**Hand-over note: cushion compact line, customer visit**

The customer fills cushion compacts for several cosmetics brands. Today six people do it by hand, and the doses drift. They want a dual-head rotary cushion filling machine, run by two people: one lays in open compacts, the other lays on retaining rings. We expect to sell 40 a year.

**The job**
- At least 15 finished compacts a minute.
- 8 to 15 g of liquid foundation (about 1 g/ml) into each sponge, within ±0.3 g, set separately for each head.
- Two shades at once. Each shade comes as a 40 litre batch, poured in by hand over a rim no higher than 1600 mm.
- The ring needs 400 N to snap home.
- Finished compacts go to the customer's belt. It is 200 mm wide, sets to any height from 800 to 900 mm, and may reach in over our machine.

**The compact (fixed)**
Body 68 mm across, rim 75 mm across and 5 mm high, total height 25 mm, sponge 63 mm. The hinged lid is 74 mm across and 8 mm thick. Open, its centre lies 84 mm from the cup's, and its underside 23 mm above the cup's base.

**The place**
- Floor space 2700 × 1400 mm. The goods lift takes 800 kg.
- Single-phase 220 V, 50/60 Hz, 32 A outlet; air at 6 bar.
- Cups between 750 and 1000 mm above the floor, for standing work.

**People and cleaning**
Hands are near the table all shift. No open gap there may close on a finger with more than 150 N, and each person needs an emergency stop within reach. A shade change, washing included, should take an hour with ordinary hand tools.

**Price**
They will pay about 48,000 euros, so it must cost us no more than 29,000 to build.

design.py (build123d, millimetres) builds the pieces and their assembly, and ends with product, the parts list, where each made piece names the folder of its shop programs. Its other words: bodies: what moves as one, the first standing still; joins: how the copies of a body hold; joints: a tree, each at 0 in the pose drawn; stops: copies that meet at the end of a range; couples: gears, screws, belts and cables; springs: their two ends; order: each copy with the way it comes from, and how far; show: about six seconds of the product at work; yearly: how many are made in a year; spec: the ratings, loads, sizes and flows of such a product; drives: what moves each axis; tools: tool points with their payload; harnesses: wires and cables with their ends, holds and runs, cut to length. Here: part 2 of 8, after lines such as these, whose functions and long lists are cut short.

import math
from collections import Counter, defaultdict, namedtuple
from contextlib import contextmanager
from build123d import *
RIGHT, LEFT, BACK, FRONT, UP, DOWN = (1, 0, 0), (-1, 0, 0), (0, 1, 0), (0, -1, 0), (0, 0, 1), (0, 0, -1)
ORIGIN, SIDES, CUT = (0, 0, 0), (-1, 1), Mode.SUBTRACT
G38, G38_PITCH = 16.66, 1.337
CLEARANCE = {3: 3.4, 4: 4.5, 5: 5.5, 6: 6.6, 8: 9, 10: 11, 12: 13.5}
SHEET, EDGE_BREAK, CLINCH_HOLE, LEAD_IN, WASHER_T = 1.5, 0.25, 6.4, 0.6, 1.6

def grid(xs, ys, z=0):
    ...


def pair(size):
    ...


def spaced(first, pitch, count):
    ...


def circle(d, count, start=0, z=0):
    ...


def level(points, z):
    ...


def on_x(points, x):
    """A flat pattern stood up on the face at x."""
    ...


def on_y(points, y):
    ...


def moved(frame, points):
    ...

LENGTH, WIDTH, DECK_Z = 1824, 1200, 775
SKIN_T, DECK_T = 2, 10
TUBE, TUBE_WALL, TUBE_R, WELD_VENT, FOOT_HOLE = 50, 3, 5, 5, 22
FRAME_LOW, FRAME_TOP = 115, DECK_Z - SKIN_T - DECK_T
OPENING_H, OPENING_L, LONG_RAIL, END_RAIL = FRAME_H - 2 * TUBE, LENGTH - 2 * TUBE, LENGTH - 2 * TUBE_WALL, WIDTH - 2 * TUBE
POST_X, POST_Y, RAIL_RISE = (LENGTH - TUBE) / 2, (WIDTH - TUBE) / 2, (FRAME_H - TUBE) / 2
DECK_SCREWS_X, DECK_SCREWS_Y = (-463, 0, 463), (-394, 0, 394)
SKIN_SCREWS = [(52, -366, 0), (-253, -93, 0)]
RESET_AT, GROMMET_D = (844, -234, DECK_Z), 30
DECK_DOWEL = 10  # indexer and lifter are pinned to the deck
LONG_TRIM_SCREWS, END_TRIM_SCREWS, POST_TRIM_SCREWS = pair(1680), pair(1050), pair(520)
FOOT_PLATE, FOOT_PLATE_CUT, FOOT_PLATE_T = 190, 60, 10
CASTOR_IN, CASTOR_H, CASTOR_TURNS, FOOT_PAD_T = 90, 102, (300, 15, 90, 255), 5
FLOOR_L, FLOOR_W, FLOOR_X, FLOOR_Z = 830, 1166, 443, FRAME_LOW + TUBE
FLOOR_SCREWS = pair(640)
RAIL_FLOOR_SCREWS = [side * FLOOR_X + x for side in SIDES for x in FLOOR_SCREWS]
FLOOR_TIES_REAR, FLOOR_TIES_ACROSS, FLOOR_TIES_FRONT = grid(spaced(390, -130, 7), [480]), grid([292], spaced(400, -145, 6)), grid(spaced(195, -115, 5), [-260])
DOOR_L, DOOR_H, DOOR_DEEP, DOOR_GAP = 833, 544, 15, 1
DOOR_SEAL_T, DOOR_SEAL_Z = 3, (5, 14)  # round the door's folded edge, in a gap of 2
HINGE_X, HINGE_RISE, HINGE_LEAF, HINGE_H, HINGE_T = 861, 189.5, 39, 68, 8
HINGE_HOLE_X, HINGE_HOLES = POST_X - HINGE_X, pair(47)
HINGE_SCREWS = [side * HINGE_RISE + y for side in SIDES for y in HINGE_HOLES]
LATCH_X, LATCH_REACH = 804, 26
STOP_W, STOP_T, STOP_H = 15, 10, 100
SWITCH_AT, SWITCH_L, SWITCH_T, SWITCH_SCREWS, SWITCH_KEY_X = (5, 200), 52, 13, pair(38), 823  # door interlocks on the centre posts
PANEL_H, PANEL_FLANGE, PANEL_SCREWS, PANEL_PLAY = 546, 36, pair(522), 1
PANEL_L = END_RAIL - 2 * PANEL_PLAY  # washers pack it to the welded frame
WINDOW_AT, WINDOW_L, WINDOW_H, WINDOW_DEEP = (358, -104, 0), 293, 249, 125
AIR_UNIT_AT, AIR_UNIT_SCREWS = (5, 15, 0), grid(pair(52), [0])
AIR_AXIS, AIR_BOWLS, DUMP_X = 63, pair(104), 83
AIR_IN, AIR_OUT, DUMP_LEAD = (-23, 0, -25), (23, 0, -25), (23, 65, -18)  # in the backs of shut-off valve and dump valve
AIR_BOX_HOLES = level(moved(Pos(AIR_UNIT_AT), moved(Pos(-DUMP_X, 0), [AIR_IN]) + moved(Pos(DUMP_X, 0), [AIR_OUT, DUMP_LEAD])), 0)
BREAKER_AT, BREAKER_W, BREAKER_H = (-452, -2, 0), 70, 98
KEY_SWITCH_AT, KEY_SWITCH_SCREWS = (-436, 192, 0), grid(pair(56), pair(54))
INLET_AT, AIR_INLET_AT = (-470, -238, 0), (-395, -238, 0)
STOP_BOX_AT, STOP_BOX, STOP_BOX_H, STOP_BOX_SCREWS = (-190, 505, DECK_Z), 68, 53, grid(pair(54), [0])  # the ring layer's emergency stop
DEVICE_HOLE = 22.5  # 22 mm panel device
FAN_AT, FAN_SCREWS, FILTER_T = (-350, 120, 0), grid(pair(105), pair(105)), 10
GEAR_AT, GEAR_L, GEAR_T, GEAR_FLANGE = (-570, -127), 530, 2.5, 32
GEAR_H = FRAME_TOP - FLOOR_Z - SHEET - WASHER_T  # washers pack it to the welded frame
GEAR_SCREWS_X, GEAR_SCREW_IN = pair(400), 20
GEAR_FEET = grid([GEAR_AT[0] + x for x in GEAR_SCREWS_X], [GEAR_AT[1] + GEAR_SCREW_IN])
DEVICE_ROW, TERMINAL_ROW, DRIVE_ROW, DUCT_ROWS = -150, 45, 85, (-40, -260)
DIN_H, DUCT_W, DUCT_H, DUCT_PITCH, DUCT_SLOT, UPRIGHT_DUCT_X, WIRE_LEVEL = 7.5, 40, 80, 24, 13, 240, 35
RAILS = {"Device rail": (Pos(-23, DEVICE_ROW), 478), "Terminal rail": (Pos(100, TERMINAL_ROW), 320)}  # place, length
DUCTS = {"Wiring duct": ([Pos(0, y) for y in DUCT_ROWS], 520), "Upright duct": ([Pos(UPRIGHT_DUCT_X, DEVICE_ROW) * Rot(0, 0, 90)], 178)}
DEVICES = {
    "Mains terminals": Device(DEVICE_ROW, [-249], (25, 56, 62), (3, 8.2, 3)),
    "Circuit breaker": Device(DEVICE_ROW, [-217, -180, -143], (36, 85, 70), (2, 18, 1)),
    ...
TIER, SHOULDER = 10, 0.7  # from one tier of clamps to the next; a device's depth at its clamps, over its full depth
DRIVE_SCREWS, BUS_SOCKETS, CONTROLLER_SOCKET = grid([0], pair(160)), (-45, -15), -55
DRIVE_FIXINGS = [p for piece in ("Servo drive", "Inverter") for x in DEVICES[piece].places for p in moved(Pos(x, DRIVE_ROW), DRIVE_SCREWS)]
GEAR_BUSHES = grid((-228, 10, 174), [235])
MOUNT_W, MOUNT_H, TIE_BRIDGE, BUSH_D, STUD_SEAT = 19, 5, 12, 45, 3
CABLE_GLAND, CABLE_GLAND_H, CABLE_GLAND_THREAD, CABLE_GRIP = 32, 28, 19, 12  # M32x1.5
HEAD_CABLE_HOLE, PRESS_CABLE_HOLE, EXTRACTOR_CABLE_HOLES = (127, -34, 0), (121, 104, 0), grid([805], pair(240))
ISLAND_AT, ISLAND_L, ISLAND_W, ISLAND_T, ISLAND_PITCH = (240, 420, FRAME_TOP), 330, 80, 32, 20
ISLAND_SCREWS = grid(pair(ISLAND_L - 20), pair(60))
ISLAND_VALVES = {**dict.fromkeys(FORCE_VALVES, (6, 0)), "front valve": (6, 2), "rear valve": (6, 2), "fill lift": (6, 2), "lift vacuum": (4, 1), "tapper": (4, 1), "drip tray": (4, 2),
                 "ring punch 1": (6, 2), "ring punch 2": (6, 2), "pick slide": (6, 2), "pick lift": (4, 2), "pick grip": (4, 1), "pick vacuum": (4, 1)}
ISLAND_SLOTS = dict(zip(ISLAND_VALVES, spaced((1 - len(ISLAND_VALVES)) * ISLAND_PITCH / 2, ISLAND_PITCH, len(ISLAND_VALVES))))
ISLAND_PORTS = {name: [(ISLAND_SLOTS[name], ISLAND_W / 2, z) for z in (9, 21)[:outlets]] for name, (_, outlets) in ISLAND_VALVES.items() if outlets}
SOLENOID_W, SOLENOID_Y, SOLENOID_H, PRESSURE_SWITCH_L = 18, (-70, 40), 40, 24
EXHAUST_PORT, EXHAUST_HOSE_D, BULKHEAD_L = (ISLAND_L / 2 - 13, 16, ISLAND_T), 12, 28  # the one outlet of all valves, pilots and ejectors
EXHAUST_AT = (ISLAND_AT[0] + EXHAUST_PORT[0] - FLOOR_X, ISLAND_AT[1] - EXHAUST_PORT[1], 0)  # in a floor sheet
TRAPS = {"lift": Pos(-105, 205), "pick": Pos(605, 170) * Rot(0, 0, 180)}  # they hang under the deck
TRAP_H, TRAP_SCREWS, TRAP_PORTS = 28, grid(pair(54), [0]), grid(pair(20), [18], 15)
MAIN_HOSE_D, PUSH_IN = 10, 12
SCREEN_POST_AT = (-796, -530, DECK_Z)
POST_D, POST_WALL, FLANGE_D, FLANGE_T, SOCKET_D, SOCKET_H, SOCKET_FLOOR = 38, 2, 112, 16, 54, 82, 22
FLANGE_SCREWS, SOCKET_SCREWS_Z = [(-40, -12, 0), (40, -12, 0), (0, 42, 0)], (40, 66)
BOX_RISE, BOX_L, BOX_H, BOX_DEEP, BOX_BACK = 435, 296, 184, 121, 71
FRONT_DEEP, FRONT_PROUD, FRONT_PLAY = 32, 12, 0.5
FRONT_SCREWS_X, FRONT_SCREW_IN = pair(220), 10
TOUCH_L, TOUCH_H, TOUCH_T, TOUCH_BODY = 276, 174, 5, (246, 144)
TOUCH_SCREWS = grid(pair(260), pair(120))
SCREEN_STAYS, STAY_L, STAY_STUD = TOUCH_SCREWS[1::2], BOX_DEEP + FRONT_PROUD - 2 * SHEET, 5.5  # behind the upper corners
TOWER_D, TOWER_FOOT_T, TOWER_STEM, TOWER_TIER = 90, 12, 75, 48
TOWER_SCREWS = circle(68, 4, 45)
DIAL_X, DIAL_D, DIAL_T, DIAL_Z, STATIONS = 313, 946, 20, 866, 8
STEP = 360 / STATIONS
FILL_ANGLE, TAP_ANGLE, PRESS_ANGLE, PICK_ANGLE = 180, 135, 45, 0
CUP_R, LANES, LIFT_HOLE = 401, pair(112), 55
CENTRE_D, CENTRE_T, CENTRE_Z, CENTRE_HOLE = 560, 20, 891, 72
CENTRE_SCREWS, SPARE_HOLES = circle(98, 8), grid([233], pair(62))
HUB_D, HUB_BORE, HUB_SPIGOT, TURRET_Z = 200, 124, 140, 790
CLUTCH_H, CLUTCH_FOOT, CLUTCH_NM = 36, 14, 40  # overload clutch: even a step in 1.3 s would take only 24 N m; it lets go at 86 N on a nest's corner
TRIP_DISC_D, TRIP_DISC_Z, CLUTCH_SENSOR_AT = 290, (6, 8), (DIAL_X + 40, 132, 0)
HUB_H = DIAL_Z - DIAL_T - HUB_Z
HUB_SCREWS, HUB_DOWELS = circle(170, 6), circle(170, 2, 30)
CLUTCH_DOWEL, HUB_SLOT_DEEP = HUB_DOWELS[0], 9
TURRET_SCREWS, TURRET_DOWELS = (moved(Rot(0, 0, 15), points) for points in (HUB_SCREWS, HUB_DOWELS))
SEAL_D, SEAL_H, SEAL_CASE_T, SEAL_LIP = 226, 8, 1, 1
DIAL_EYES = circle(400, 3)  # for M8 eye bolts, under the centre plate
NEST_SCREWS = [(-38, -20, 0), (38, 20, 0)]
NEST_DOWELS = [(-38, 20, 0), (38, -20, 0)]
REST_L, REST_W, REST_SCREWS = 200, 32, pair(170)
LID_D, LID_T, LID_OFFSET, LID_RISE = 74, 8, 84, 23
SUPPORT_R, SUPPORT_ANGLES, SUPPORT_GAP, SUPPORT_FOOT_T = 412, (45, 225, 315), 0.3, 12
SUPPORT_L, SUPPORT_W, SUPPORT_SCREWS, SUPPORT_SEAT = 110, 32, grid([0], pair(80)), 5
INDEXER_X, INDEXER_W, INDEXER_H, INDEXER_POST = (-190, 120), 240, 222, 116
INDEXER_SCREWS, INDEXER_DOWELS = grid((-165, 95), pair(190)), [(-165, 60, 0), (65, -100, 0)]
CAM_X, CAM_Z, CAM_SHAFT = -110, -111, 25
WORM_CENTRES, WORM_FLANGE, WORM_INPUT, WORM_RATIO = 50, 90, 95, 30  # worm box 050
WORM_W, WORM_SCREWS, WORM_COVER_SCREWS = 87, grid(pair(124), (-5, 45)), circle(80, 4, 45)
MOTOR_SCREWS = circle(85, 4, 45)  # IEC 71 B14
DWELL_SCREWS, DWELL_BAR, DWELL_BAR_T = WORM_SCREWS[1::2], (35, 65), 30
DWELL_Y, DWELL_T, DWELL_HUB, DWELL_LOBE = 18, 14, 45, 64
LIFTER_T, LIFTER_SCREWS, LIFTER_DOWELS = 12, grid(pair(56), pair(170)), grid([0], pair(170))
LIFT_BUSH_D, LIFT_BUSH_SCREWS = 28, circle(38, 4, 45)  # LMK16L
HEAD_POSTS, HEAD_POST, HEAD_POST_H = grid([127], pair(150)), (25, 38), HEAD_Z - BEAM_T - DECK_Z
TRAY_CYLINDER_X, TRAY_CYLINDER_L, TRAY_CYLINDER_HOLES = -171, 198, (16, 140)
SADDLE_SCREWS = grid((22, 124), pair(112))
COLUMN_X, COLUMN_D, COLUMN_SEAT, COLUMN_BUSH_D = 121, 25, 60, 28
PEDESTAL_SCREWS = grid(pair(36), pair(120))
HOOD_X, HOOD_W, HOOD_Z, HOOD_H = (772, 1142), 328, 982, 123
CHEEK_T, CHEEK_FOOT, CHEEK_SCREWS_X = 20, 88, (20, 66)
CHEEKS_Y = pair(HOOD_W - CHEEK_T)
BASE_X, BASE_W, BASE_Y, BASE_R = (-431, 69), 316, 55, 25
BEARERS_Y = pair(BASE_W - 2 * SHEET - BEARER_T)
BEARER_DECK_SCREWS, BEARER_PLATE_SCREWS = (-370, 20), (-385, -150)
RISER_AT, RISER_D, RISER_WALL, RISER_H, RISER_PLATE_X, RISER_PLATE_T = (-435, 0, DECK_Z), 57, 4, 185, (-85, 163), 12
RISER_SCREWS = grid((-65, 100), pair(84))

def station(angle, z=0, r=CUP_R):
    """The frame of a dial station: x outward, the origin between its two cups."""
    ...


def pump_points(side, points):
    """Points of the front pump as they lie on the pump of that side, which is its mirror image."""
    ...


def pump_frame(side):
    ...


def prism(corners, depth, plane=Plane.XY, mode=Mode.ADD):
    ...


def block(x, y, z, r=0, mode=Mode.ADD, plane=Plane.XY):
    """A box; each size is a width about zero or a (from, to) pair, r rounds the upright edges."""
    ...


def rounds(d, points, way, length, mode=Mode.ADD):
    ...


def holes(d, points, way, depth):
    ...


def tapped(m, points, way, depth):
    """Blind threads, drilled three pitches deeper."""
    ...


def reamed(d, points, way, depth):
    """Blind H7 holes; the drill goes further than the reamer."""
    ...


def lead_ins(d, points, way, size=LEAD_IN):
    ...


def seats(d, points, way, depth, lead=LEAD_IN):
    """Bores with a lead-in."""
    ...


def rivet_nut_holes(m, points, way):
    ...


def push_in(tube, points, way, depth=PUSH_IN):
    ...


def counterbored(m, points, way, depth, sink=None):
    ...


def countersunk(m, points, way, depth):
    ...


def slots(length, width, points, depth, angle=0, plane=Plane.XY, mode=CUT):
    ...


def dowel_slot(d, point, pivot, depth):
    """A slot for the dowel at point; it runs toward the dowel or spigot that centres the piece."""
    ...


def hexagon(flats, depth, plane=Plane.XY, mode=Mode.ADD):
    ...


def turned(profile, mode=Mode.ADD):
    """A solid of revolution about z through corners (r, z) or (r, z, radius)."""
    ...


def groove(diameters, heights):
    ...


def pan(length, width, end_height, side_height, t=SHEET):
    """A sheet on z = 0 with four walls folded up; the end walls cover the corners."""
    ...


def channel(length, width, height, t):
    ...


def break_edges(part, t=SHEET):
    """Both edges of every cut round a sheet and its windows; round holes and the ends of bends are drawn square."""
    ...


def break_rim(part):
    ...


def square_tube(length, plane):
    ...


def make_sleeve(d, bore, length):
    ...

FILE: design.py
def make_long_rail():
    """It takes the deck on top; turned over, it is the lower rail and takes the floor and the feet's studs."""
    with BuildPart() as part:
        square_tube(LONG_RAIL, Plane.YZ)
        holes(FOOT_HOLE, grid(pair(2 * POST_X), [0], TUBE / 2), DOWN, TUBE_WALL)
        rivet_nut_holes(6, grid(DECK_SCREWS_X, [0], TUBE / 2), DOWN)
        rivet_nut_holes(6, grid(RAIL_FLOOR_SCREWS, [0], -TUBE / 2), UP)
        rivet_nut_holes(6, grid(LONG_TRIM_SCREWS, [-TUBE / 2]), BACK)
    return part.part


def make_rail_cap():
    with BuildPart() as part:
        block(TUBE, TUBE, (0, TUBE_WALL), TUBE_R)
    return part.part


def make_end_rail():
    with BuildPart() as part:
        square_tube(END_RAIL, Plane.YZ)
        rivet_nut_holes(6, grid(DECK_SCREWS_Y, [0], TUBE / 2), DOWN)
        rivet_nut_holes(6, grid(END_TRIM_SCREWS, [-TUBE / 2]), BACK)
    return part.part


def make_cross_member():
    with BuildPart() as part:
        square_tube(END_RAIL, Plane.YZ)
        holes(WELD_VENT, [(0, 0, -TUBE / 2)], UP, TUBE_WALL)
    return part.part


def make_centre_post():
    with BuildPart() as part:
        square_tube(OPENING_H, Plane.XY)
        rivet_nut_holes(6, on_y(grid([0], POST_TRIM_SCREWS), -TUBE / 2), BACK)
        for side in SIDES:
            rivet_nut_holes(4, on_x(moved(Pos(SWITCH_AT), grid([0], SWITCH_SCREWS)), side * TUBE / 2), (-side, 0, 0))
    return part.part


def make_door_stop():
    with BuildPart() as part:
        block(STOP_W, STOP_H, (0, STOP_T))
    return part.part


def make_door_switch():
    with BuildPart() as part:
        block(25, SWITCH_L, (0, SWITCH_T), 3)
        holes(CLEARANCE[4], grid([0], SWITCH_SCREWS), UP, SWITCH_T)
    return part.part


def make_switch_key():
    with BuildPart() as part:
        block(SWITCH_T, SWITCH_L, (0, SWITCH_T), 3)
    return part.part


def make_foot_plate():
    """The origin is under the corner post; the castor stands inboard."""
    out, far = TUBE / 2, FOOT_PLATE - TUBE / 2
    with BuildPart() as part:
        prism([(out, -out, TUBE_R), (out, far), (FOOT_PLATE_CUT - far, far), (-far, far - FOOT_PLATE_CUT), (-far, -out)], (0, FOOT_PLATE_T))
        holes(20, [ORIGIN], UP, FOOT_PLATE_T)
        holes(12, [(-CASTOR_IN, CASTOR_IN, 0)], UP, FOOT_PLATE_T)
    return part.part


def make_levelling_foot():
    with BuildPart() as part:
        turned([(0, FOOT_PAD_T), (40, FOOT_PAD_T), (40, 13, 4), (27, 20), (25, 26, 2), (16, 28), (15, 34), (10, 34), (10, 150), (0, 150)])
    return part.part


def make_foot_pad():
    with BuildPart() as part:
        rounds(78, [ORIGIN], UP, FOOT_PAD_T)
    return part.part


def make_castor():
    """Twin-wheel swivel castor, hanging from its stud and trailing toward +x."""
    wheel, trail = 84, 30
    axle = wheel / 2 - CASTOR_H
    with BuildPart() as part:
        rounds(12, [ORIGIN], UP, 20)
        rounds(96, [ORIGIN], DOWN, 16)
        prism([(-36, -16), (36, -16), (trail + 16, axle - 12, 10), (trail - 16, axle - 12, 10)], 12, Plane.XZ)
        for side in SIDES:
            rounds(wheel, [(trail, side * 6, axle)], (0, side, 0), 42)
            fillet(part.edges().sort_by(Axis(ORIGIN, (0, side, 0)))[-1], 14)
    return part.part


DECK_EDGE_SCREWS = grid(DECK_SCREWS_X, pair(2 * POST_Y)) + grid(pair(2 * POST_X), DECK_SCREWS_Y)
PUMP_DECK_SCREWS = grid(BEARER_DECK_SCREWS, [BASE_Y + y for y in BEARERS_Y])
PUMP_CABLE_HOLE = [(-340, 170, 0)]
CHEEK_DECK_SCREWS = grid([HOOD_X[0] + x for x in CHEEK_SCREWS_X], CHEEKS_Y)


def at_heads(points):
    return [p for angle in (FILL_ANGLE, TAP_ANGLE) for p in moved(station(angle), points)]


def at_pumps(points):
    return [p for side in SIDES for p in moved(pump_frame(side), pump_points(side, points))]


DECK_GLANDS = level(at_heads([HEAD_CABLE_HOLE]) + moved(station(PRESS_ANGLE), [PRESS_CABLE_HOLE]) + EXTRACTOR_CABLE_HOLES + at_pumps(PUMP_CABLE_HOLE), DECK_Z)
DECK_EYES = grid(pair(1240), pair(1020))  # for M12 eye bolts, under the skin
DECK_DOWELS = [moved(Pos(DIAL_X, 0), INDEXER_DOWELS), moved(station(FILL_ANGLE), LIFTER_DOWELS)]  # of each pair, the first stands in a slot


def deck_sheet(t, threaded):
    """The outline and holes that the deck plate and its skin share."""
    block(LENGTH, WIDTH, (0, t), TUBE_R)
    supports = [p for angle in SUPPORT_ANGLES for p in moved(station(angle, r=SUPPORT_R), SUPPORT_SCREWS)]
    for d, points in (
        (CLEARANCE[4], moved(Pos(STOP_BOX_AT), STOP_BOX_SCREWS)),
        (CLEARANCE[6], DECK_EDGE_SCREWS + moved(Pos(SCREEN_POST_AT), FLANGE_SCREWS)),
        (CLEARANCE[8], at_pumps(PUMP_DECK_SCREWS) + CHEEK_DECK_SCREWS),
        (CLEARANCE[10], at_heads(HEAD_POSTS) + moved(station(PRESS_ANGLE, r=CUP_R + COLUMN_X), PEDESTAL_SCREWS)),
        (CLEARANCE[12], moved(Pos(DIAL_X, 0), INDEXER_SCREWS) + [CLUTCH_SENSOR_AT]),
        (HUB_D + 6, [(DIAL_X, 0, 0)]),
        (LIFT_BUSH_D + 1, moved(station(FILL_ANGLE), grid([0], LANES))),
        (CABLE_GLAND + 0.5, DECK_GLANDS),
        (DEVICE_HOLE, [RESET_AT]),
        (GROMMET_D, [SCREEN_POST_AT, STOP_BOX_AT]),
        (BUSH_D, [RISER_AT]),
        (6 if threaded else CLEARANCE[6], SKIN_SCREWS + moved(Pos(RISER_AT), RISER_SCREWS)),
        (8 if threaded else CLEARANCE[8], supports),
    ):
        holes(d, level(points, 0), UP, t)


def make_deck_plate(finished=True):
    with BuildPart() as part:
        deck_sheet(DECK_T, threaded=True)
        holes(8, moved(station(FILL_ANGLE), LIFTER_SCREWS), UP, DECK_T)
        holes(6, GEAR_FEET + level(moved(Pos(ISLAND_AT), ISLAND_SCREWS), 0) + [p for at in TRAPS.values() for p in moved(at, TRAP_SCREWS)], UP, DECK_T)
        holes(12, DECK_EYES, UP, DECK_T)
        if finished:
            break_edges(part, DECK_T)
            for slotted, pivot in DECK_DOWELS:
                holes(DECK_DOWEL, [pivot], UP, DECK_T)
                dowel_slot(DECK_DOWEL, slotted, pivot, DECK_T)
    return part.part


def make_deck_skin(deburred=True):
    with BuildPart() as part:
        deck_sheet(SKIN_T, threaded=False)
        if deburred:
            break_edges(part, SKIN_T)
    return part.part


def make_grommet():
    with BuildPart() as part:
        turned([(11, -10), (GROMMET_D / 2, -10), (GROMMET_D / 2, 0), (20, 0), (19, 3, 1), (11, 3, 1)])
    return part.part


def make_reset_button():
    """Sealed, and sunk in its bezel so that nothing laid on the deck can press it."""
    with BuildPart() as part:
        turned([(0, -40), (11, -40), (11, 0), (20, 0), (19, 3, 1), (10, 3, 1), (10, 0), (0, 0)])
    return part.part


def trim(length, screws_x, deburred):
    with BuildPart() as part:
        block(length - 1, TUBE - 1, (0, SHEET), 1)
        if deburred:
            break_edges(part)
        holes(CLEARANCE[6], grid(screws_x, [0]), UP, SHEET)
    return part.part


def make_long_trim(deburred=True):
    return trim(OPENING_L, LONG_TRIM_SCREWS, deburred)


def make_end_trim(deburred=True):
    return trim(END_RAIL, END_TRIM_SCREWS, deburred)


def make_post_trim(deburred=True):
    return trim(OPENING_H, POST_TRIM_SCREWS, deburred)


def make_floor_sheet(deburred=True):
    with BuildPart() as part:
        block(FLOOR_L, FLOOR_W, (0, SHEET), 2)
        holes(CLEARANCE[6], grid(FLOOR_SCREWS, pair(2 * POST_Y)) + moved(Pos(FLOOR_X, 0), GEAR_FEET), UP, SHEET)
        holes(DEVICE_HOLE, [EXHAUST_AT], UP, SHEET)
        for aside in pair(TIE_BRIDGE):  # pairs of slots for cable ties
            slots(10, 4, moved(Pos(0, aside), FLOOR_TIES_REAR + FLOOR_TIES_FRONT), (0, SHEET))
            slots(10, 4, moved(Pos(aside, 0), FLOOR_TIES_ACROSS), (0, SHEET), 90)
        if deburred:
            break_edges(part)
    return part.part


DOOR_MID = DOOR_GAP + DOOR_L / 2


def make_door():
    with BuildPart() as part:
        pan(DOOR_L, DOOR_H, DOOR_DEEP, DOOR_DEEP)
        holes(CLEARANCE[6], grid([HINGE_HOLE_X - DOOR_MID], HINGE_SCREWS), UP, SHEET)
        holes(DEVICE_HOLE, [(LATCH_X - DOOR_MID, 0, 0)], UP, SHEET)
    return part.part


def make_door_seal():
    """Drawn as thick as it is before the frame squeezes it."""
    with BuildPart() as part:
        block(DOOR_L + 2 * DOOR_SEAL_T, DOOR_H + 2 * DOOR_SEAL_T, DOOR_SEAL_Z, DOOR_SEAL_T)
        block(DOOR_L, DOOR_H, DOOR_SEAL_Z, mode=CUT)
    return part.part


def hinge_leaf(side, knuckles):
    """A leaf under z = 0 on that side of the pin, with its knuckles (from, length)."""
    block((0, side * HINGE_LEAF), HINGE_H, (-HINGE_T, 0), 3)
    holes(2 * HINGE_T + 0.6, [(0, -HINGE_H / 2, -HINGE_T)], BACK, HINGE_H)
    for start, length in knuckles:
        rounds(2 * HINGE_T - 0.4, [(0, start, -HINGE_T)], BACK, length)
        block((0, side * 12), (start, start + length), (-HINGE_T, -1))
    countersunk(6, grid([side * HINGE_HOLE_X], HINGE_HOLES, -HINGE_T), UP, HINGE_T)


def make_hinge_frame_leaf():
    with BuildPart() as part:
        hinge_leaf(-1, [(-HINGE_H / 2, HINGE_H / 4), (HINGE_H / 4, HINGE_H / 4)])
        rounds(6, [(0, -HINGE_H / 2, -HINGE_T)], BACK, HINGE_H)
    return part.part


def make_hinge_door_leaf():
    with BuildPart() as part:
        hinge_leaf(1, [(0.05 - HINGE_H / 4, HINGE_H / 2 - 0.1)])
        holes(6.1, [(0, -HINGE_H / 2, -HINGE_T)], BACK, HINGE_H)
    return part.part


def make_latch_housing(d, proud):
    with BuildPart() as part:
        turned([(6.05, -proud), (d / 2 - 2, -proud), (d / 2, 0), (11, 0), (11, LATCH_REACH - 0.1), (6.05, LATCH_REACH - 0.1)])
    return part.part


def latch_spindle(d, proud, high):
    rounds(12, [(0, 0, -proud)], UP, LATCH_REACH + proud)
    rounds(d, [(0, 0, -proud)], DOWN, high)
    block(8, 8, (LATCH_REACH, LATCH_REACH + 3.5))
    holes(5, [(0, 0, LATCH_REACH + 3.5)], DOWN, 12)


def make_latch_knob():
    with BuildPart() as part:
        latch_spindle(28, 6, 5)
        block(9, 42, (-20, -8), 4)
    return part.part


def make_lock_barrel():
    with BuildPart() as part:
        latch_spindle(22, 2, 1.5)
        block(2, 10, (-3.5, -2), mode=CUT)
    return part.part


def make_latch_cam():
    with BuildPart() as part:
        block((-10, 29), 19, (0, 4), 5)
        block(8.1, 8.1, (0, 4), mode=CUT)
    return part.part


def end_panel():
    pan(PANEL_L, PANEL_H, PANEL_FLANGE, DOOR_DEEP)
    holes(CLINCH_HOLE, on_x(grid(PANEL_SCREWS, [TUBE / 2]), -PANEL_L / 2), RIGHT, PANEL_L)


def make_service_panel(deburred=True):
    with BuildPart() as part:
        end_panel()
        block(WINDOW_L, WINDOW_H, (0, SHEET), 1, CUT, Plane(WINDOW_AT))
        block(BREAKER_W, BREAKER_H, (0, SHEET), 0, CUT, Plane(BREAKER_AT))
        holes(CLEARANCE[5], moved(Pos(KEY_SWITCH_AT), KEY_SWITCH_SCREWS), UP, SHEET)
        holes(13, [KEY_SWITCH_AT], UP, SHEET)
        holes(40.5, [INLET_AT], UP, SHEET)
        holes(DEVICE_HOLE, [AIR_INLET_AT], UP, SHEET)
        if deburred:
            break_edges(part)
    return part.part


def make_vent_panel(deburred=True):
    with BuildPart() as part:
        end_panel()
        for side in SIDES:  # fan inlet and outlet
            slots(90, 5, grid([side * FAN_AT[0]], [FAN_AT[1] + 10 * k for k in range(-4, 5)]), (0, SHEET))
        holes(CLEARANCE[5], moved(Pos(FAN_AT), FAN_SCREWS), UP, SHEET)
        if deburred:
            break_edges(part)
    return part.part


def make_air_box():
    with BuildPart() as part:
        pan(WINDOW_L + 2 * SHEET, WINDOW_H + 2 * SHEET, WINDOW_DEEP, WINDOW_DEEP)
        holes(CLEARANCE[6], moved(Pos(AIR_UNIT_AT), AIR_UNIT_SCREWS), UP, SHEET)
        holes(GROMMET_D, AIR_BOX_HOLES, UP, SHEET)
    return part.part


def make_air_unit():
    """Filter, regulator and lubricator heads on their wall spacers; y is up, z away from the wall, and the air runs toward +x."""
    with BuildPart() as part:
        block(166, (-25, 35), (AIR_AXIS - 30, AIR_AXIS + 30), 6)
        block(76, 30, (0, AIR_AXIS - 30))
        rounds(44, [(0, 35, AIR_AXIS)], BACK, 55)
        rounds(24, [(AIR_BOWLS[1], 35, AIR_AXIS)], BACK, 30)
        holes(6, AIR_UNIT_SCREWS, UP, 12)
    return part.part


def make_air_bowl():
    with BuildPart() as part:
        turned([(0, 0), (30, 0), (29, 78, 8), (0, 78)])
    return part.part


def make_bowl_catch():
    with BuildPart() as part:
        block(20, 26, (0, 5), 3)
    return part.part


def make_air_gauge():
    with BuildPart() as part:
        turned([(0, 0), (25, 0), (25, 16, 2), (22, 16), (22, 15), (0, 15)])
    return part.part


def make_shut_off_valve():
    """Ahead of the filter; its knob takes a padlock."""
    with BuildPart() as part:
        block((-46, 0), (-25, 30), 50, 3)
        rounds(36, [(-23, 30, 0)], BACK, 12)
        block((-27, -19), (42, 60), 44)
        holes(7, [(-27, 51, 12)], RIGHT, 8)
        push_in(MAIN_HOSE_D, [AIR_IN], UP)
    return part.part


def make_dump_valve():
    with BuildPart() as part:
        block((0, 46), (-25, 30), 50, 3)
        block((5, 41), (30, 95), 36, 3)
        rounds(32, [(23, -25, 0)], FRONT, 45)
        push_in(MAIN_HOSE_D, [AIR_OUT], UP)
    return part.part


def panel_catches(width, behind):
    """Two sprung tongues on a panel device's sides that catch behind the panel."""
    for side in SIDES:
        edge = side * width / 2
        block((edge - side * 1.2, edge - side * 3), 14, (1, behind + 16), mode=CUT)
        for y in pair(13):
            block((edge, edge - side * 3), (y - 0.5, y + 0.5), (1, behind + 16), mode=CUT)
        block((edge, edge - side * 3), 14, (0.2, 1), mode=CUT)
        prism([(edge, behind), (edge + side * 0.8, behind), (edge, behind + 5)], 12, Plane.XZ)


def make_main_breaker():
    with BuildPart() as part:
        block(BREAKER_W + 6, BREAKER_H + 6, (-2, 0), 2)
        block(BREAKER_W - 4, BREAKER_H - 4, (-2, -0.5), 1, CUT)
        block(BREAKER_W - 0.4, BREAKER_H - 0.4, (0, 70))
        block(50, 70, (-1, 16), 3, CUT)
        block(30, (-14, -6), (2, 16))  # toggle with an eye for a padlock
        holes(5, [(0, -14, 7)], BACK, 8)
        panel_catches(BREAKER_W - 0.4, SHEET)
    return part.part


def make_breaker_flap():
    with BuildPart() as part:
        block(BREAKER_W - 4.4, BREAKER_H - 4.4, (-1.7, -0.5), 1)
    return part.part


def make_key_switch():
    with BuildPart() as part:
        block(68, 66, (0, 60), 4)
        rounds(12, [ORIGIN], DOWN, 4)
        block(1.5, 7, (-4, 0), mode=CUT)
        holes(5, KEY_SWITCH_SCREWS, UP, 12)
    return part.part


def make_power_inlet():
    with BuildPart() as part:
        turned([(0, -24), (27, -24, 3), (27, -10), (32, -10, 2), (32, 0), (20, 0), (20, 25), (0, 25)])
        holes(7, circle(26, 3, 90, -24), UP, 12)
    return part.part


def make_air_inlet():
    with BuildPart() as part:
        turned([(G38 / 2, -4), (14, -4, 1), (14, 0), (11, 0), (11, 28), (3.5, 28), (3.5, 9), (G38 / 2, 9)])  # G3/8 port
        push_in(MAIN_HOSE_D, [(0, 0, 28)], DOWN)
    return part.part


def make_fan():
    with BuildPart() as part:
        block(120, 120, (0, 38), 6)
        holes(114, [ORIGIN], UP, 38)
        rounds(48, [(0, 0, 4)], UP, 34)
        with Locations((0, 0, 20)):
            with PolarLocations(38, 7):
                Box(33, 28, 1.5, rotation=(40, 0, 0))
        block(116, 5, (35, 38))
        block(5, 116, (35, 38))
        holes(5, FAN_SCREWS, UP, 12)
    return part.part


def make_fan_filter():
    """A grid carries the mat, which is left out."""
    with BuildPart() as part:
        block(120, 120, (0, FILTER_T), 6)
        holes(114, [ORIGIN], UP, FILTER_T)
        for rib in (-28, 0, 28):
            block(116, (rib - 1, rib + 1), (FILTER_T - 2, FILTER_T))
            block((rib - 1, rib + 1), 116, (FILTER_T - 2, FILTER_T))
        holes(CLEARANCE[5], FAN_SCREWS, UP, FILTER_T)
    return part.part


# ---------------------------------------------------------------- switchgear
def end_screws(length):
    return grid(pair(length - 20), [0])


def make_mounting_plate():
    """The gear stands on the underside, z = 0; y is down."""
    lengths = [*RAILS.values(), *((spot, length) for spots, length in DUCTS.values() for spot in spots)]
    with BuildPart() as part:
        channel(GEAR_L, GEAR_H, GEAR_FLANGE, GEAR_T)
        holes(CLEARANCE[6], on_y(grid(GEAR_SCREWS_X, [GEAR_SCREW_IN]), -GEAR_H / 2), BACK, GEAR_H)
        for d, points in ((4, DRIVE_FIXINGS + [p for spot, length in lengths for p in moved(spot, end_screws(length))]), (BUSH_D, GEAR_BUSHES)):
            holes(d, [(x, -y, 0) for x, y, _ in points], UP, GEAR_T)
    return part.part


def make_din_rail(length):
    half = [(13.5, 0), (13.5, DIN_H - 1), (17.5, DIN_H - 1), (17.5, DIN_H), (12.5, DIN_H), (12.5, 1)]  # DIN rail 35 x 7.5
    with BuildPart() as part:
        prism(half + [(-y, z) for y, z in half[::-1]], length, Plane.YZ)
        holes(CLEARANCE[4], end_screws(length), UP, 1)
    return part.part


def make_duct(length):
    """With its lid on."""
    with BuildPart() as part:
        block(length, DUCT_W, (0, DUCT_H))
        block(length, DUCT_W - 4, (2, DUCT_H - 1.5), mode=CUT)
        with Locations((0, 0, WIRE_LEVEL)):
            with GridLocations(DUCT_PITCH, 0, 2 * (length // (2 * DUCT_PITCH)) + 1, 1):
                Box(DUCT_SLOT, DUCT_W, 38, mode=CUT)
        holes(CLEARANCE[4], end_screws(length), UP, 2)
        holes(9, level(end_screws(length), DUCT_H), DOWN, 2)
    return part.part


def clamp_at(device, side, column, tier):
    """The mouth of a wire clamp on top of a device (side 1) or under it (-1)."""
    columns, pitch, tiers = device.clamps
    return ((column - (columns - 1) / 2) * pitch, side * device.size[1] / 2, WIRE_LEVEL + (tier - (tiers - 1) / 2) * TIER - DIN_H * (device.row != DRIVE_ROW))


def wire_entries(device):
    columns, pitch, tiers = device.clamps
    mouth = min(pitch - 1, 5)
    with Locations(*[clamp_at(device, side, column, tier) for side in SIDES for column in range(columns) for tier in range(tiers)]):
        Box(mouth, 4, mouth, mode=CUT)


def rail_housing(device):
    """A housing that clips over the lips of a DIN rail; the rail's face is z = 0. Gives the plane of its front."""
    width, height, depth = device.size
    block(width, height, (-3, SHOULDER * depth))
    block(width, 0.55 * height, (SHOULDER * depth, depth))
    prism([(-17.6, 0), (17.6, 0), (17.6, -1), (17, -1), (17.6, -3), (-17.6, -3), (-17, -1), (-17.6, -1)], width, Plane.YZ, CUT)
    for side in SIDES:
        block(width, (side * 19, side * 21), (-3, 14), mode=CUT)
        block(width, (side * 16.6, side * 17.6), (0, 14), mode=CUT)
    wire_entries(device)
    return Plane.XY.offset(depth)


def screw_wells(device):
    mouths = [clamp_at(device, side, column, 0) for side in SIDES for column in range(device.clamps[0])]
    holes(6, [(x, y - math.copysign(7, y), SHOULDER * device.size[2]) for x, y, _ in mouths], DOWN, 4)


def make_mains_terminals():
    with BuildPart() as part:
        front = rail_housing(DEVICES["Mains terminals"])
        screw_wells(DEVICES["Mains terminals"])
        block(22, 10, (-1, 0), mode=CUT, plane=front)  # marker slot
    return part.part


def make_circuit_breaker():
    with BuildPart() as part:
        front = rail_housing(DEVICES["Circuit breaker"])
        screw_wells(DEVICES["Circuit breaker"])
        block(30, (-14, 8), (-4, 0), mode=CUT, plane=front)
        block(28, (0, 6), (-4, 9), plane=front)  # toggle, switched on
    return part.part


def make_contactor():
    with BuildPart() as part:
        front = rail_housing(DEVICES["Contactor"])
        screw_wells(DEVICES["Contactor"])
        block(14, 20, (-3, 0), mode=CUT, plane=front)
        block(8, 12, (-3, 1), plane=front)  # the armature's flag
    return part.part


def make_power_supply():
    with BuildPart() as part:
        with Locations(rail_housing(DEVICES["Power supply"])):
            with GridLocations(0, 6, 1, 9):
                Box(30, 2.5, 6, mode=CUT)  # vents
    return part.part


def make_safety_relay():
    with BuildPart() as part:
        block(24, (0, 20), (-1, 0), 1, CUT, rail_housing(DEVICES["Safety relay"]))  # display
        rounds(12, [(0, -14, DEVICES["Safety relay"].size[2])], UP, 4)
    return part.part


def make_controller():
    with BuildPart() as part:
        front = rail_housing(DEVICES["Controller"])
        bus_sockets(front, [(CONTROLLER_SOCKET, 0)])
        for side in SIDES:  # windows of the input and output lamps
            block((-30, 62), (side * 14, side * 22), (-1, 0), mode=CUT, plane=front)
    return part.part


def make_terminal_strip():
    columns, pitch, _ = DEVICES["Terminal strip"].clamps
    with BuildPart() as part:
        with Locations(rail_housing(DEVICES["Terminal strip"])):
            with GridLocations(pitch, 0, columns - 1, 1):
                Box(0.4, DEVICES["Terminal strip"].size[1], 20, mode=CUT)
    return part.part


def bus_sockets(front, points):
    with Locations(*[front.location * Pos(point) for point in points]):
        Box(12, 7, 26, mode=CUT)  # RJ45


def make_drive(device):
    """Mains from below, the motor's lines above, display and two bus sockets in front."""
    width, height, depth = device.size
    with BuildPart() as part:
        block(width, height + 26, (0, 2))
        block(width, height, (2, depth), 2)
        block(width - 12, (35, 60), (depth, depth + 2), 2)
        bus_sockets(Plane.XY.offset(depth), grid([0], BUS_SOCKETS))
        wire_entries(device)
        with Locations((0, 0, 14)):
            with GridLocations(7, 0, width // 7 - 1, 1):
                Box(5, height, 20, mode=CUT)  # between the cooling fins
        holes(CLEARANCE[4], DRIVE_SCREWS, UP, 2)
    return part.part


def make_valve_island():
    """Hangs under the deck by its base, z = 0."""
    with BuildPart() as part:
        block(ISLAND_L, ISLAND_W, (0, ISLAND_T), 3)
        holes(CLEARANCE[6], ISLAND_SCREWS, UP, ISLAND_T)
        push_in(MAIN_HOSE_D, [(ISLAND_L / 2, 0, ISLAND_T / 2)], LEFT)
        push_in(EXHAUST_HOSE_D, [EXHAUST_PORT], DOWN)
        for name, ports in ISLAND_PORTS.items():
            block(SOLENOID_W, SOLENOID_Y, (0, SOLENOID_H), plane=Plane((ISLAND_SLOTS[name], 0, ISLAND_T)))
            push_in(ISLAND_VALVES[name][0], ports, FRONT)
    return part.part


def make_force_valve():
    with BuildPart() as part:
        block(SOLENOID_W, SOLENOID_Y, (0, SOLENOID_H))
    return part.part


def make_island_regulator():
    """A sealed cap covers its setting screw."""
    with BuildPart() as part:
        block(SOLENOID_W, 50, (0, 22), 2)
        rounds(14, [(0, 0, 22)], UP, 18)
    return part.part

def make_pressure_switch():
    with BuildPart() as part:
        block(16, (0, PRESSURE_SWITCH_L), 20)
    return part.part


def make_exhaust_cleaner():
    """Hangs under the floor, z = 0, outside the cabinet; the oil gathers in its cup, over a drain cock."""
    with BuildPart() as part:
        turned([(0, BULKHEAD_L), (11, BULKHEAD_L), (11, 0), (20, 0), (20, -10), (35, -10, 3), (35, -105, 12), (6, -105), (6, -118), (0, -118)])
        push_in(EXHAUST_HOSE_D, [(0, 0, BULKHEAD_L)], DOWN)
        for z in spaced(-70, 10, 5):
            groove((64, 70), (z, z + 5))
    return part.part


def make_floor_plug():
    r = DEVICE_HOLE / 2
    with BuildPart() as part:
        turned([(0, -5), (r, -5), (r, 0), (r + 3, 0), (r + 3, 2, 1), (0, 2)])
    return part.part


def make_vacuum_trap():
    """The filter's head; it hangs by its flange, z = 0."""
    with BuildPart() as part:
        block(68, 24, (0, 4), 4)
        block(40, 36, (0, TRAP_H), 4)
        holes(CLEARANCE[6], TRAP_SCREWS, UP, 4)
        push_in(4, TRAP_PORTS, FRONT)
    return part.part


def make_trap_bowl():
    with BuildPart() as part:
        turned([(15, 0), (17, 0), (17, 60, 8), (0, 60), (0, 58), (15, 58, 6)])
    return part.part


# ---------------------------------------------------------------- operator's screen
def make_post_flange():
    bore = POST_D / 2 + 0.1
    with BuildPart() as part:
        turned([(15, 0), (FLANGE_D / 2, 0), (FLANGE_D / 2, FLANGE_T, 3), (SOCKET_D / 2, FLANGE_T, 3), (SOCKET_D / 2, SOCKET_H, 1),
                (bore, SOCKET_H), (bore, SOCKET_FLOOR), (15, SOCKET_FLOOR)])
        tapped(6, FLANGE_SCREWS, UP, 10)
        holes(8, on_y(grid([0], SOCKET_SCREWS_Z), 0), BACK, SOCKET_D)
    return part.part


def make_screen_post():
    return make_sleeve(POST_D, POST_D - 2 * POST_WALL, BOX_RISE - 2 * SOCKET_FLOOR)


def make_screen_box(deburred=True):
    """The back lies on z = 0; y is up. Its edges have the brake's small radius."""
    with BuildPart() as part:
        pan(BOX_L, BOX_H, BOX_DEEP, BOX_DEEP)
        for d, points, side in ((30, [ORIGIN], -1), (CLEARANCE[6], FLANGE_SCREWS, -1), (20, [ORIGIN], 1), (CLEARANCE[5], TOWER_SCREWS, 1)):
            holes(d, [(x, side * BOX_H / 2, BOX_BACK - y) for x, y, _ in points], (0, -side, 0), SHEET)
        holes(CLEARANCE[5], on_y(grid(FRONT_SCREWS_X, [BOX_DEEP - FRONT_SCREW_IN]), -BOX_H / 2), BACK, SHEET)
        holes(DEVICE_HOLE, [(-BOX_L / 2, 0, BOX_DEEP / 3)], RIGHT, SHEET)  # emergency stop
        holes(CLEARANCE[4], moved(Pos(0, -FRONT_PLAY), SCREEN_STAYS), UP, SHEET)
        if deburred:
            break_edges(part)
    return part.part


FRONT_L, FRONT_H = BOX_L - 2 * SHEET - 2 * FRONT_PLAY, BOX_H - 2 * SHEET - 2 * FRONT_PLAY


def make_screen_front(deburred=True):
    with BuildPart() as part:
        pan(FRONT_L, FRONT_H, FRONT_DEEP, FRONT_DEEP)
        block(TOUCH_BODY[0] + 1, TOUCH_BODY[1] + 1, (0, SHEET), 1, CUT)
        holes(CLEARANCE[4], TOUCH_SCREWS, UP, SHEET)
        holes(CLINCH_HOLE, on_y(grid(FRONT_SCREWS_X, [FRONT_PROUD + FRONT_SCREW_IN]), -FRONT_H / 2), BACK, SHEET)
        if deburred:
            break_edges(part)
    return part.part


def make_screen_stay():
    with BuildPart() as part:
        hexagon(7, (-STAY_L, 0))
        rounds(4, [ORIGIN], UP, STAY_STUD)
        holes(4, [(0, 0, -STAY_L)], UP, 10)
    return part.part


def make_touch_panel():
    with BuildPart() as part:
        block(TOUCH_L, TOUCH_H, (0, TOUCH_T), 4)
        block(*TOUCH_BODY, (-42, 0), 2)
        holes(4, TOUCH_SCREWS, UP, TOUCH_T - 0.5)
    return part.part


GLASS_L, GLASS_Y = 192, (-44, 54)


def make_touch_keypad():
    with BuildPart() as part:
        block(TOUCH_L - 34, TOUCH_H - 22, (0, 1), 3)
        block(GLASS_L + 6, (GLASS_Y[0] - 3, GLASS_Y[1] + 3), (0, 1), mode=CUT)
        with Locations((0, -62, 1.5)):
            with GridLocations(25, 0, 8, 1):
                Box(17, 11, 1)
    return part.part


def make_touch_glass():
    with BuildPart() as part:
        block(GLASS_L, GLASS_Y, (0, 1))
    return part.part


def make_tower_foot():
    with BuildPart() as part:
        turned([(8, 0), (46, 0), (46, TOWER_FOOT_T, 3), (17, TOWER_FOOT_T, 3), (17, TOWER_STEM), (8, TOWER_STEM)])
        counterbored(5, level(TOWER_SCREWS, TOWER_FOOT_T), DOWN, TOWER_FOOT_T, 4)
    return part.part


def make_tower_tier():
    r = TOWER_D / 2
    with BuildPart() as part:
        turned([(0, 0), (r, 0, 2), (r, TOWER_TIER - 5), (r + 1.5, TOWER_TIER - 5), (r + 1.5, TOWER_TIER - 1), (r - 3, TOWER_TIER), (0, TOWER_TIER)])
    return part.part


def make_tower_buzzer():
    with BuildPart() as part:
        turned([(0, 0), (TOWER_D / 2 + 2, 0), (TOWER_D / 2 + 2, 36, 10), (0, 36)])
    return part.part


MUSHROOM = [(15, 0), (15, 10), (9, 10), (9, 16), (20, 16), (20, 28, 7), (0, 28)]


def make_emergency_stop():
    with BuildPart() as part:
        turned([(0, -40), (11, -40), (11, 0), *MUSHROOM])
    return part.part


def make_stop_box():
    with BuildPart() as part:
        block(STOP_BOX, STOP_BOX, (0, STOP_BOX_H), 6)
        fillet(part.edges().group_by(Axis.Z)[-1], 3)
        holes(7, grid(pair(52), pair(52), STOP_BOX_H), DOWN, 6)  # over the lid's screws
        holes(4, STOP_BOX_SCREWS, UP, 10)
    return part.part


def make_stop_box_button():
    with BuildPart() as part:
        turned([(0, 0), *MUSHROOM])
    return part.part


# ---------------------------------------------------------------- dial and its drive
def make_indexer_housing():
    """Hangs under the deck by its top face, z = 0; its fixed hollow post carries the centre plate."""
    top = CENTRE_Z - CENTRE_T - FRAME_TOP
    with BuildPart() as part:
        block(INDEXER_X, INDEXER_W, (-INDEXER_H, 0), 12)
        holes(150.1, [ORIGIN], DOWN, 160)
        holes(76, [(CAM_X, -60, CAM_Z)], BACK, 120)
        holes(CAM_SHAFT + 0.1, [(CAM_X, -INDEXER_W / 2, CAM_Z)], BACK, INDEXER_W)
        rounds(INDEXER_POST, [(0, 0, -160)], UP, 160 + top)
        holes(CENTRE_HOLE, [(0, 0, top)], DOWN, top + INDEXER_H)
        holes(6, level(CENTRE_SCREWS, top), DOWN, 16)
        holes(12, INDEXER_SCREWS, DOWN, 24)
        holes(DECK_DOWEL, INDEXER_DOWELS, DOWN, 12)
        for side in SIDES:
            holes(8, on_y(moved(Pos(CAM_X, CAM_Z), WORM_SCREWS), side * INDEXER_W / 2), (0, -side, 0), 18)
    return part.part


def make_indexer_turret():
    top, bore = TURRET_Z - FRAME_TOP, INDEXER_POST / 2 + 1
    with BuildPart() as part:
        turned([(bore, -160), (75, -160), (75, 1), (HUB_D / 2, 1), (HUB_D / 2, top), (HUB_BORE / 2 - 0.02, top), (HUB_BORE / 2 - 0.02, top + 4), (bore, top + 4)])
        holes(10, level(TURRET_SCREWS, top), DOWN, 20)
        holes(6, level(TURRET_DOWELS, top), DOWN, 9)
    return part.part


def make_indexer_cam():
    with BuildPart() as part:
        rounds(68, [(0, -59.9, 0)], BACK, 119.8)
        rounds(CAM_SHAFT, [(0, INDEXER_W / 2 + 45, 0)], FRONT, INDEXER_W + WORM_FLANGE + 90)
        block(8, (-INDEXER_W / 2 - WORM_FLANGE - 40, -INDEXER_W / 2 - WORM_FLANGE + 40), (0, 15.5))  # key 8 x 7
    return part.part


def make_dwell_cam():
    """Its lobe faces the sensor through the quarter turn in which the dial stands locked."""
    with BuildPart() as part:
        Cylinder(DWELL_LOBE / 2, DWELL_T)
        prism([(0, 0), (DWELL_LOBE, DWELL_LOBE), (-DWELL_LOBE, DWELL_LOBE)], DWELL_T, mode=Mode.INTERSECT)
        Cylinder(DWELL_HUB / 2, DWELL_T)
        fillet(part.edges().filter_by(Axis.Z).filter_by(lambda edge: 1 < edge.center().Y < DWELL_HUB / 2), 4)
        Hole(CAM_SHAFT / 2)
        holes(6, [ORIGIN], FRONT, DWELL_HUB / 2)
    return part.part


def make_dwell_bar():
    """The origin lies on the cam shaft, at the indexer's face."""
    with BuildPart() as part:
        block(148, (0, DWELL_BAR_T), DWELL_BAR)
        holes(CLEARANCE[8], on_y(DWELL_SCREWS, 0), BACK, DWELL_BAR_T)
        holes(12, [(0, DWELL_Y, DWELL_BAR[0])], UP, DWELL_BAR[1])  # sensor M12
    return part.part


def make_worm_housing():
    """The origin is the middle of the hollow shaft."""
    with BuildPart() as part:
        block(104, (-84, 60), WORM_W, 14, plane=Plane.XZ)
        rounds(84, [ORIGIN], BACK, WORM_FLANGE)
        block(150, (-45, 60), (-WORM_FLANGE, 10 - WORM_FLANGE), 10, plane=Plane.XZ)
        rounds(56, [(0, 0, -WORM_CENTRES)], RIGHT, WORM_INPUT)
        rounds(105, [(WORM_INPUT, 0, -WORM_CENTRES)], LEFT, 10)
        holes(40.1, [(0, -44, 0)], BACK, 44 + WORM_FLANGE)
        holes(78, [(0, -12.1, 0)], BACK, 24.2)
        holes(26.1, [(WORM_INPUT, 0, -WORM_CENTRES)], LEFT, WORM_INPUT + 40)
        holes(70.05, [(WORM_INPUT, 0, -WORM_CENTRES)], LEFT, 3)
        holes(CLEARANCE[6], on_x(moved(Pos(0, -WORM_CENTRES), MOTOR_SCREWS), WORM_INPUT), LEFT, 10)
        holes(CLEARANCE[8], on_y(WORM_SCREWS, WORM_FLANGE), FRONT, 10)
        tapped(6, on_y(WORM_COVER_SCREWS, -WORM_W / 2), BACK, 10)
    return part.part


def make_hub_cover():
    with BuildPart() as part:
        turned([(28, 0), (48, 0), (48, 3), (30, 3), (30, 14, 4), (0, 14), (0, 12), (28, 12, 2)])
        holes(CLEARANCE[6], WORM_COVER_SCREWS, UP, 3)
    return part.part


def make_worm_wheel():
    with BuildPart() as part:
        rounds(40, [(0, -46, 0)], BACK, 92)
        rounds(73, [(0, -12, 0)], BACK, 24)
        holes(CAM_SHAFT, [(0, -46, 0)], BACK, 92)
        block(8, 92, (0, 15.8), mode=CUT)
    return part.part


def make_worm():
    with BuildPart() as part:
        rounds(26, [(-40, 0, 0)], RIGHT, WORM_INPUT + 36)
        holes(14, [(WORM_INPUT, 0, 0)], LEFT, 31)
        block((WORM_INPUT - 31, WORM_INPUT), 5, (0, 9.3), mode=CUT)
    return part.part


def make_index_motor():
    """IEC 71 B14 brake motor; its flange is x = 0."""
    with BuildPart() as part:
        rounds(70, [ORIGIN], LEFT, 2.5)
        rounds(105, [ORIGIN], RIGHT, 20)
        rounds(124, [(20, 0, 0)], RIGHT, 140)
        rounds(140, [(160, 0, 0)], RIGHT, 105)
        with Locations(Plane.YZ.offset(90)):
            with PolarLocations(64, 20):
                Box(12, 3, 130)
        block((40, 130), (-112, -55), 90, 5)
        holes(14.1, [(-2.5, 0, 0)], RIGHT, 102.5)
        holes(6, on_x(MOTOR_SCREWS, 0), RIGHT, 14)
    return part.part


def make_index_motor_shaft():
    with BuildPart() as part:
        rounds(14, [(-30, 0, 0)], RIGHT, 130)
        block((-28, -6), 5, (0, 9))  # key 5 x 5
    return part.part


def make_seal_case():
    """The steel case of the axial seal, pressed onto the turret; the deck is z = 0."""
    r, rim, inside = HUB_D / 2, SEAL_D / 2, SEAL_H - SEAL_CASE_T
    with BuildPart() as part:
        turned([(r, 3), (r + SEAL_CASE_T, 3), (r + SEAL_CASE_T, inside), (rim - SEAL_CASE_T, inside), (rim - SEAL_CASE_T, 1.5), (rim, 1.5), (rim, SEAL_H, 1.5), (r, SEAL_H)])
    return part.part


def make_turret_seal():
    """Keeps spills out of the cabinet. Its lip is drawn before the deck, z = 0, bends it up."""
    r, top = HUB_D / 2 + SEAL_CASE_T, SEAL_H - SEAL_CASE_T
    with BuildPart() as part:
        turned([(r, 3), (r + 2, 3), (r + 7, -SEAL_LIP), (r + 9, -SEAL_LIP), (r + 9, 0), (r + 4, 4), (r + 9, 4.5), (r + 9, top), (r, top)])
    return part.part


def make_clutch_body():
    """Stands on the turret, z = 0. When its sprung balls leave their seats, the disc rises off the sensor and the dial turns freely."""
    bore, r, (low, high) = INDEXER_POST / 2 + 1, HUB_D / 2, TRIP_DISC_Z
    with BuildPart() as part:
        turned([(HUB_BORE / 2, 0), (r, 0), (r, low), (TRIP_DISC_D / 2, low), (TRIP_DISC_D / 2, high), (r, high), (r, CLUTCH_FOOT), (bore, CLUTCH_FOOT), (bore, 5), (HUB_BORE / 2, 5)])
        holes(CLEARANCE[10], TURRET_SCREWS, UP, CLUTCH_FOOT)
        holes(6, TURRET_DOWELS, UP, 9)
    return part.part


def make_clutch_flange():
    """Runs on the body's cross roller ring, and engages in one position only."""
    bore, spigot = INDEXER_POST / 2 + 1, HUB_BORE / 2 - 0.02
    with BuildPart() as part:
        turned([(bore, CLUTCH_FOOT), (HUB_D / 2, CLUTCH_FOOT, 1), (HUB_D / 2, CLUTCH_H), (spigot, CLUTCH_H), (spigot, CLUTCH_H + 4), (bore, CLUTCH_H + 4)])
        holes(18, TURRET_SCREWS, UP, CLUTCH_H)
        holes(10, level(HUB_SCREWS, CLUTCH_H), DOWN, 20)
        holes(6, level(HUB_DOWELS, CLUTCH_H), DOWN, 9)
    return part.part


def make_dial_hub():
    """The clutch's spigot centres it; one dowel in a radial slot times it."""
    spigot = HUB_SPIGOT / 2 - 0.1  # leads the dial onto its dowels
    with BuildPart() as part:
        turned([(HUB_BORE / 2, 0), (HUB_D / 2, 0), (HUB_D / 2, HUB_H), (spigot, HUB_H), (spigot, HUB_H + 7), (spigot - 1, HUB_H + 8), (HUB_BORE / 2, HUB_H + 8)])
        holes(CLEARANCE[10], HUB_SCREWS, UP, HUB_H)
        holes(6, HUB_DOWELS, UP, HUB_H)
        dowel_slot(6, CLUTCH_DOWEL, ORIGIN, HUB_SLOT_DEEP)
        lead_ins(HUB_BORE, [ORIGIN], UP)
    return part.part


def round_the_dial(points, r=CUP_R):
    return [p for k in range(STATIONS) for p in moved(Rot(0, 0, k * STEP) * Pos(r, 0), points)]


def make_dial(deburred=True):
    with BuildPart() as part:
        rounds(DIAL_D, [ORIGIN], UP, DIAL_T)
        seats(HUB_SPIGOT, [ORIGIN], UP, DIAL_T)
        holes(8, DIAL_EYES, UP, DIAL_T)
        counterbored(10, level(HUB_SCREWS, DIAL_T), DOWN, DIAL_T, 11)
        holes(6, HUB_DOWELS[1:], UP, DIAL_T)
        dowel_slot(6, *HUB_DOWELS, DIAL_T)
        holes(LIFT_HOLE, round_the_dial(grid([0], LANES)), UP, DIAL_T)
        holes(6, round_the_dial(NEST_SCREWS + grid([-LID_OFFSET], REST_SCREWS)), UP, DIAL_T)
        reamed(6, round_the_dial(level(NEST_DOWELS, DIAL_T)), DOWN, 8)
        if deburred:
            break_rim(part)
    return part.part


def make_centre_plate(deburred=True):
    with BuildPart() as part:
        rounds(CENTRE_D, [ORIGIN], UP, CENTRE_T)
        holes(CENTRE_HOLE, [ORIGIN], UP, CENTRE_T)
        counterbored(6, level(CENTRE_SCREWS, CENTRE_T), DOWN, CENTRE_T, 7)
        holes(10, round_the_dial(SPARE_HOLES, 0), UP, CENTRE_T)
        holes(6, moved(Pos(TRAY_CYLINDER_X, 0), SADDLE_SCREWS), UP, CENTRE_T)
        if deburred:
            break_rim(part)
    return part.part
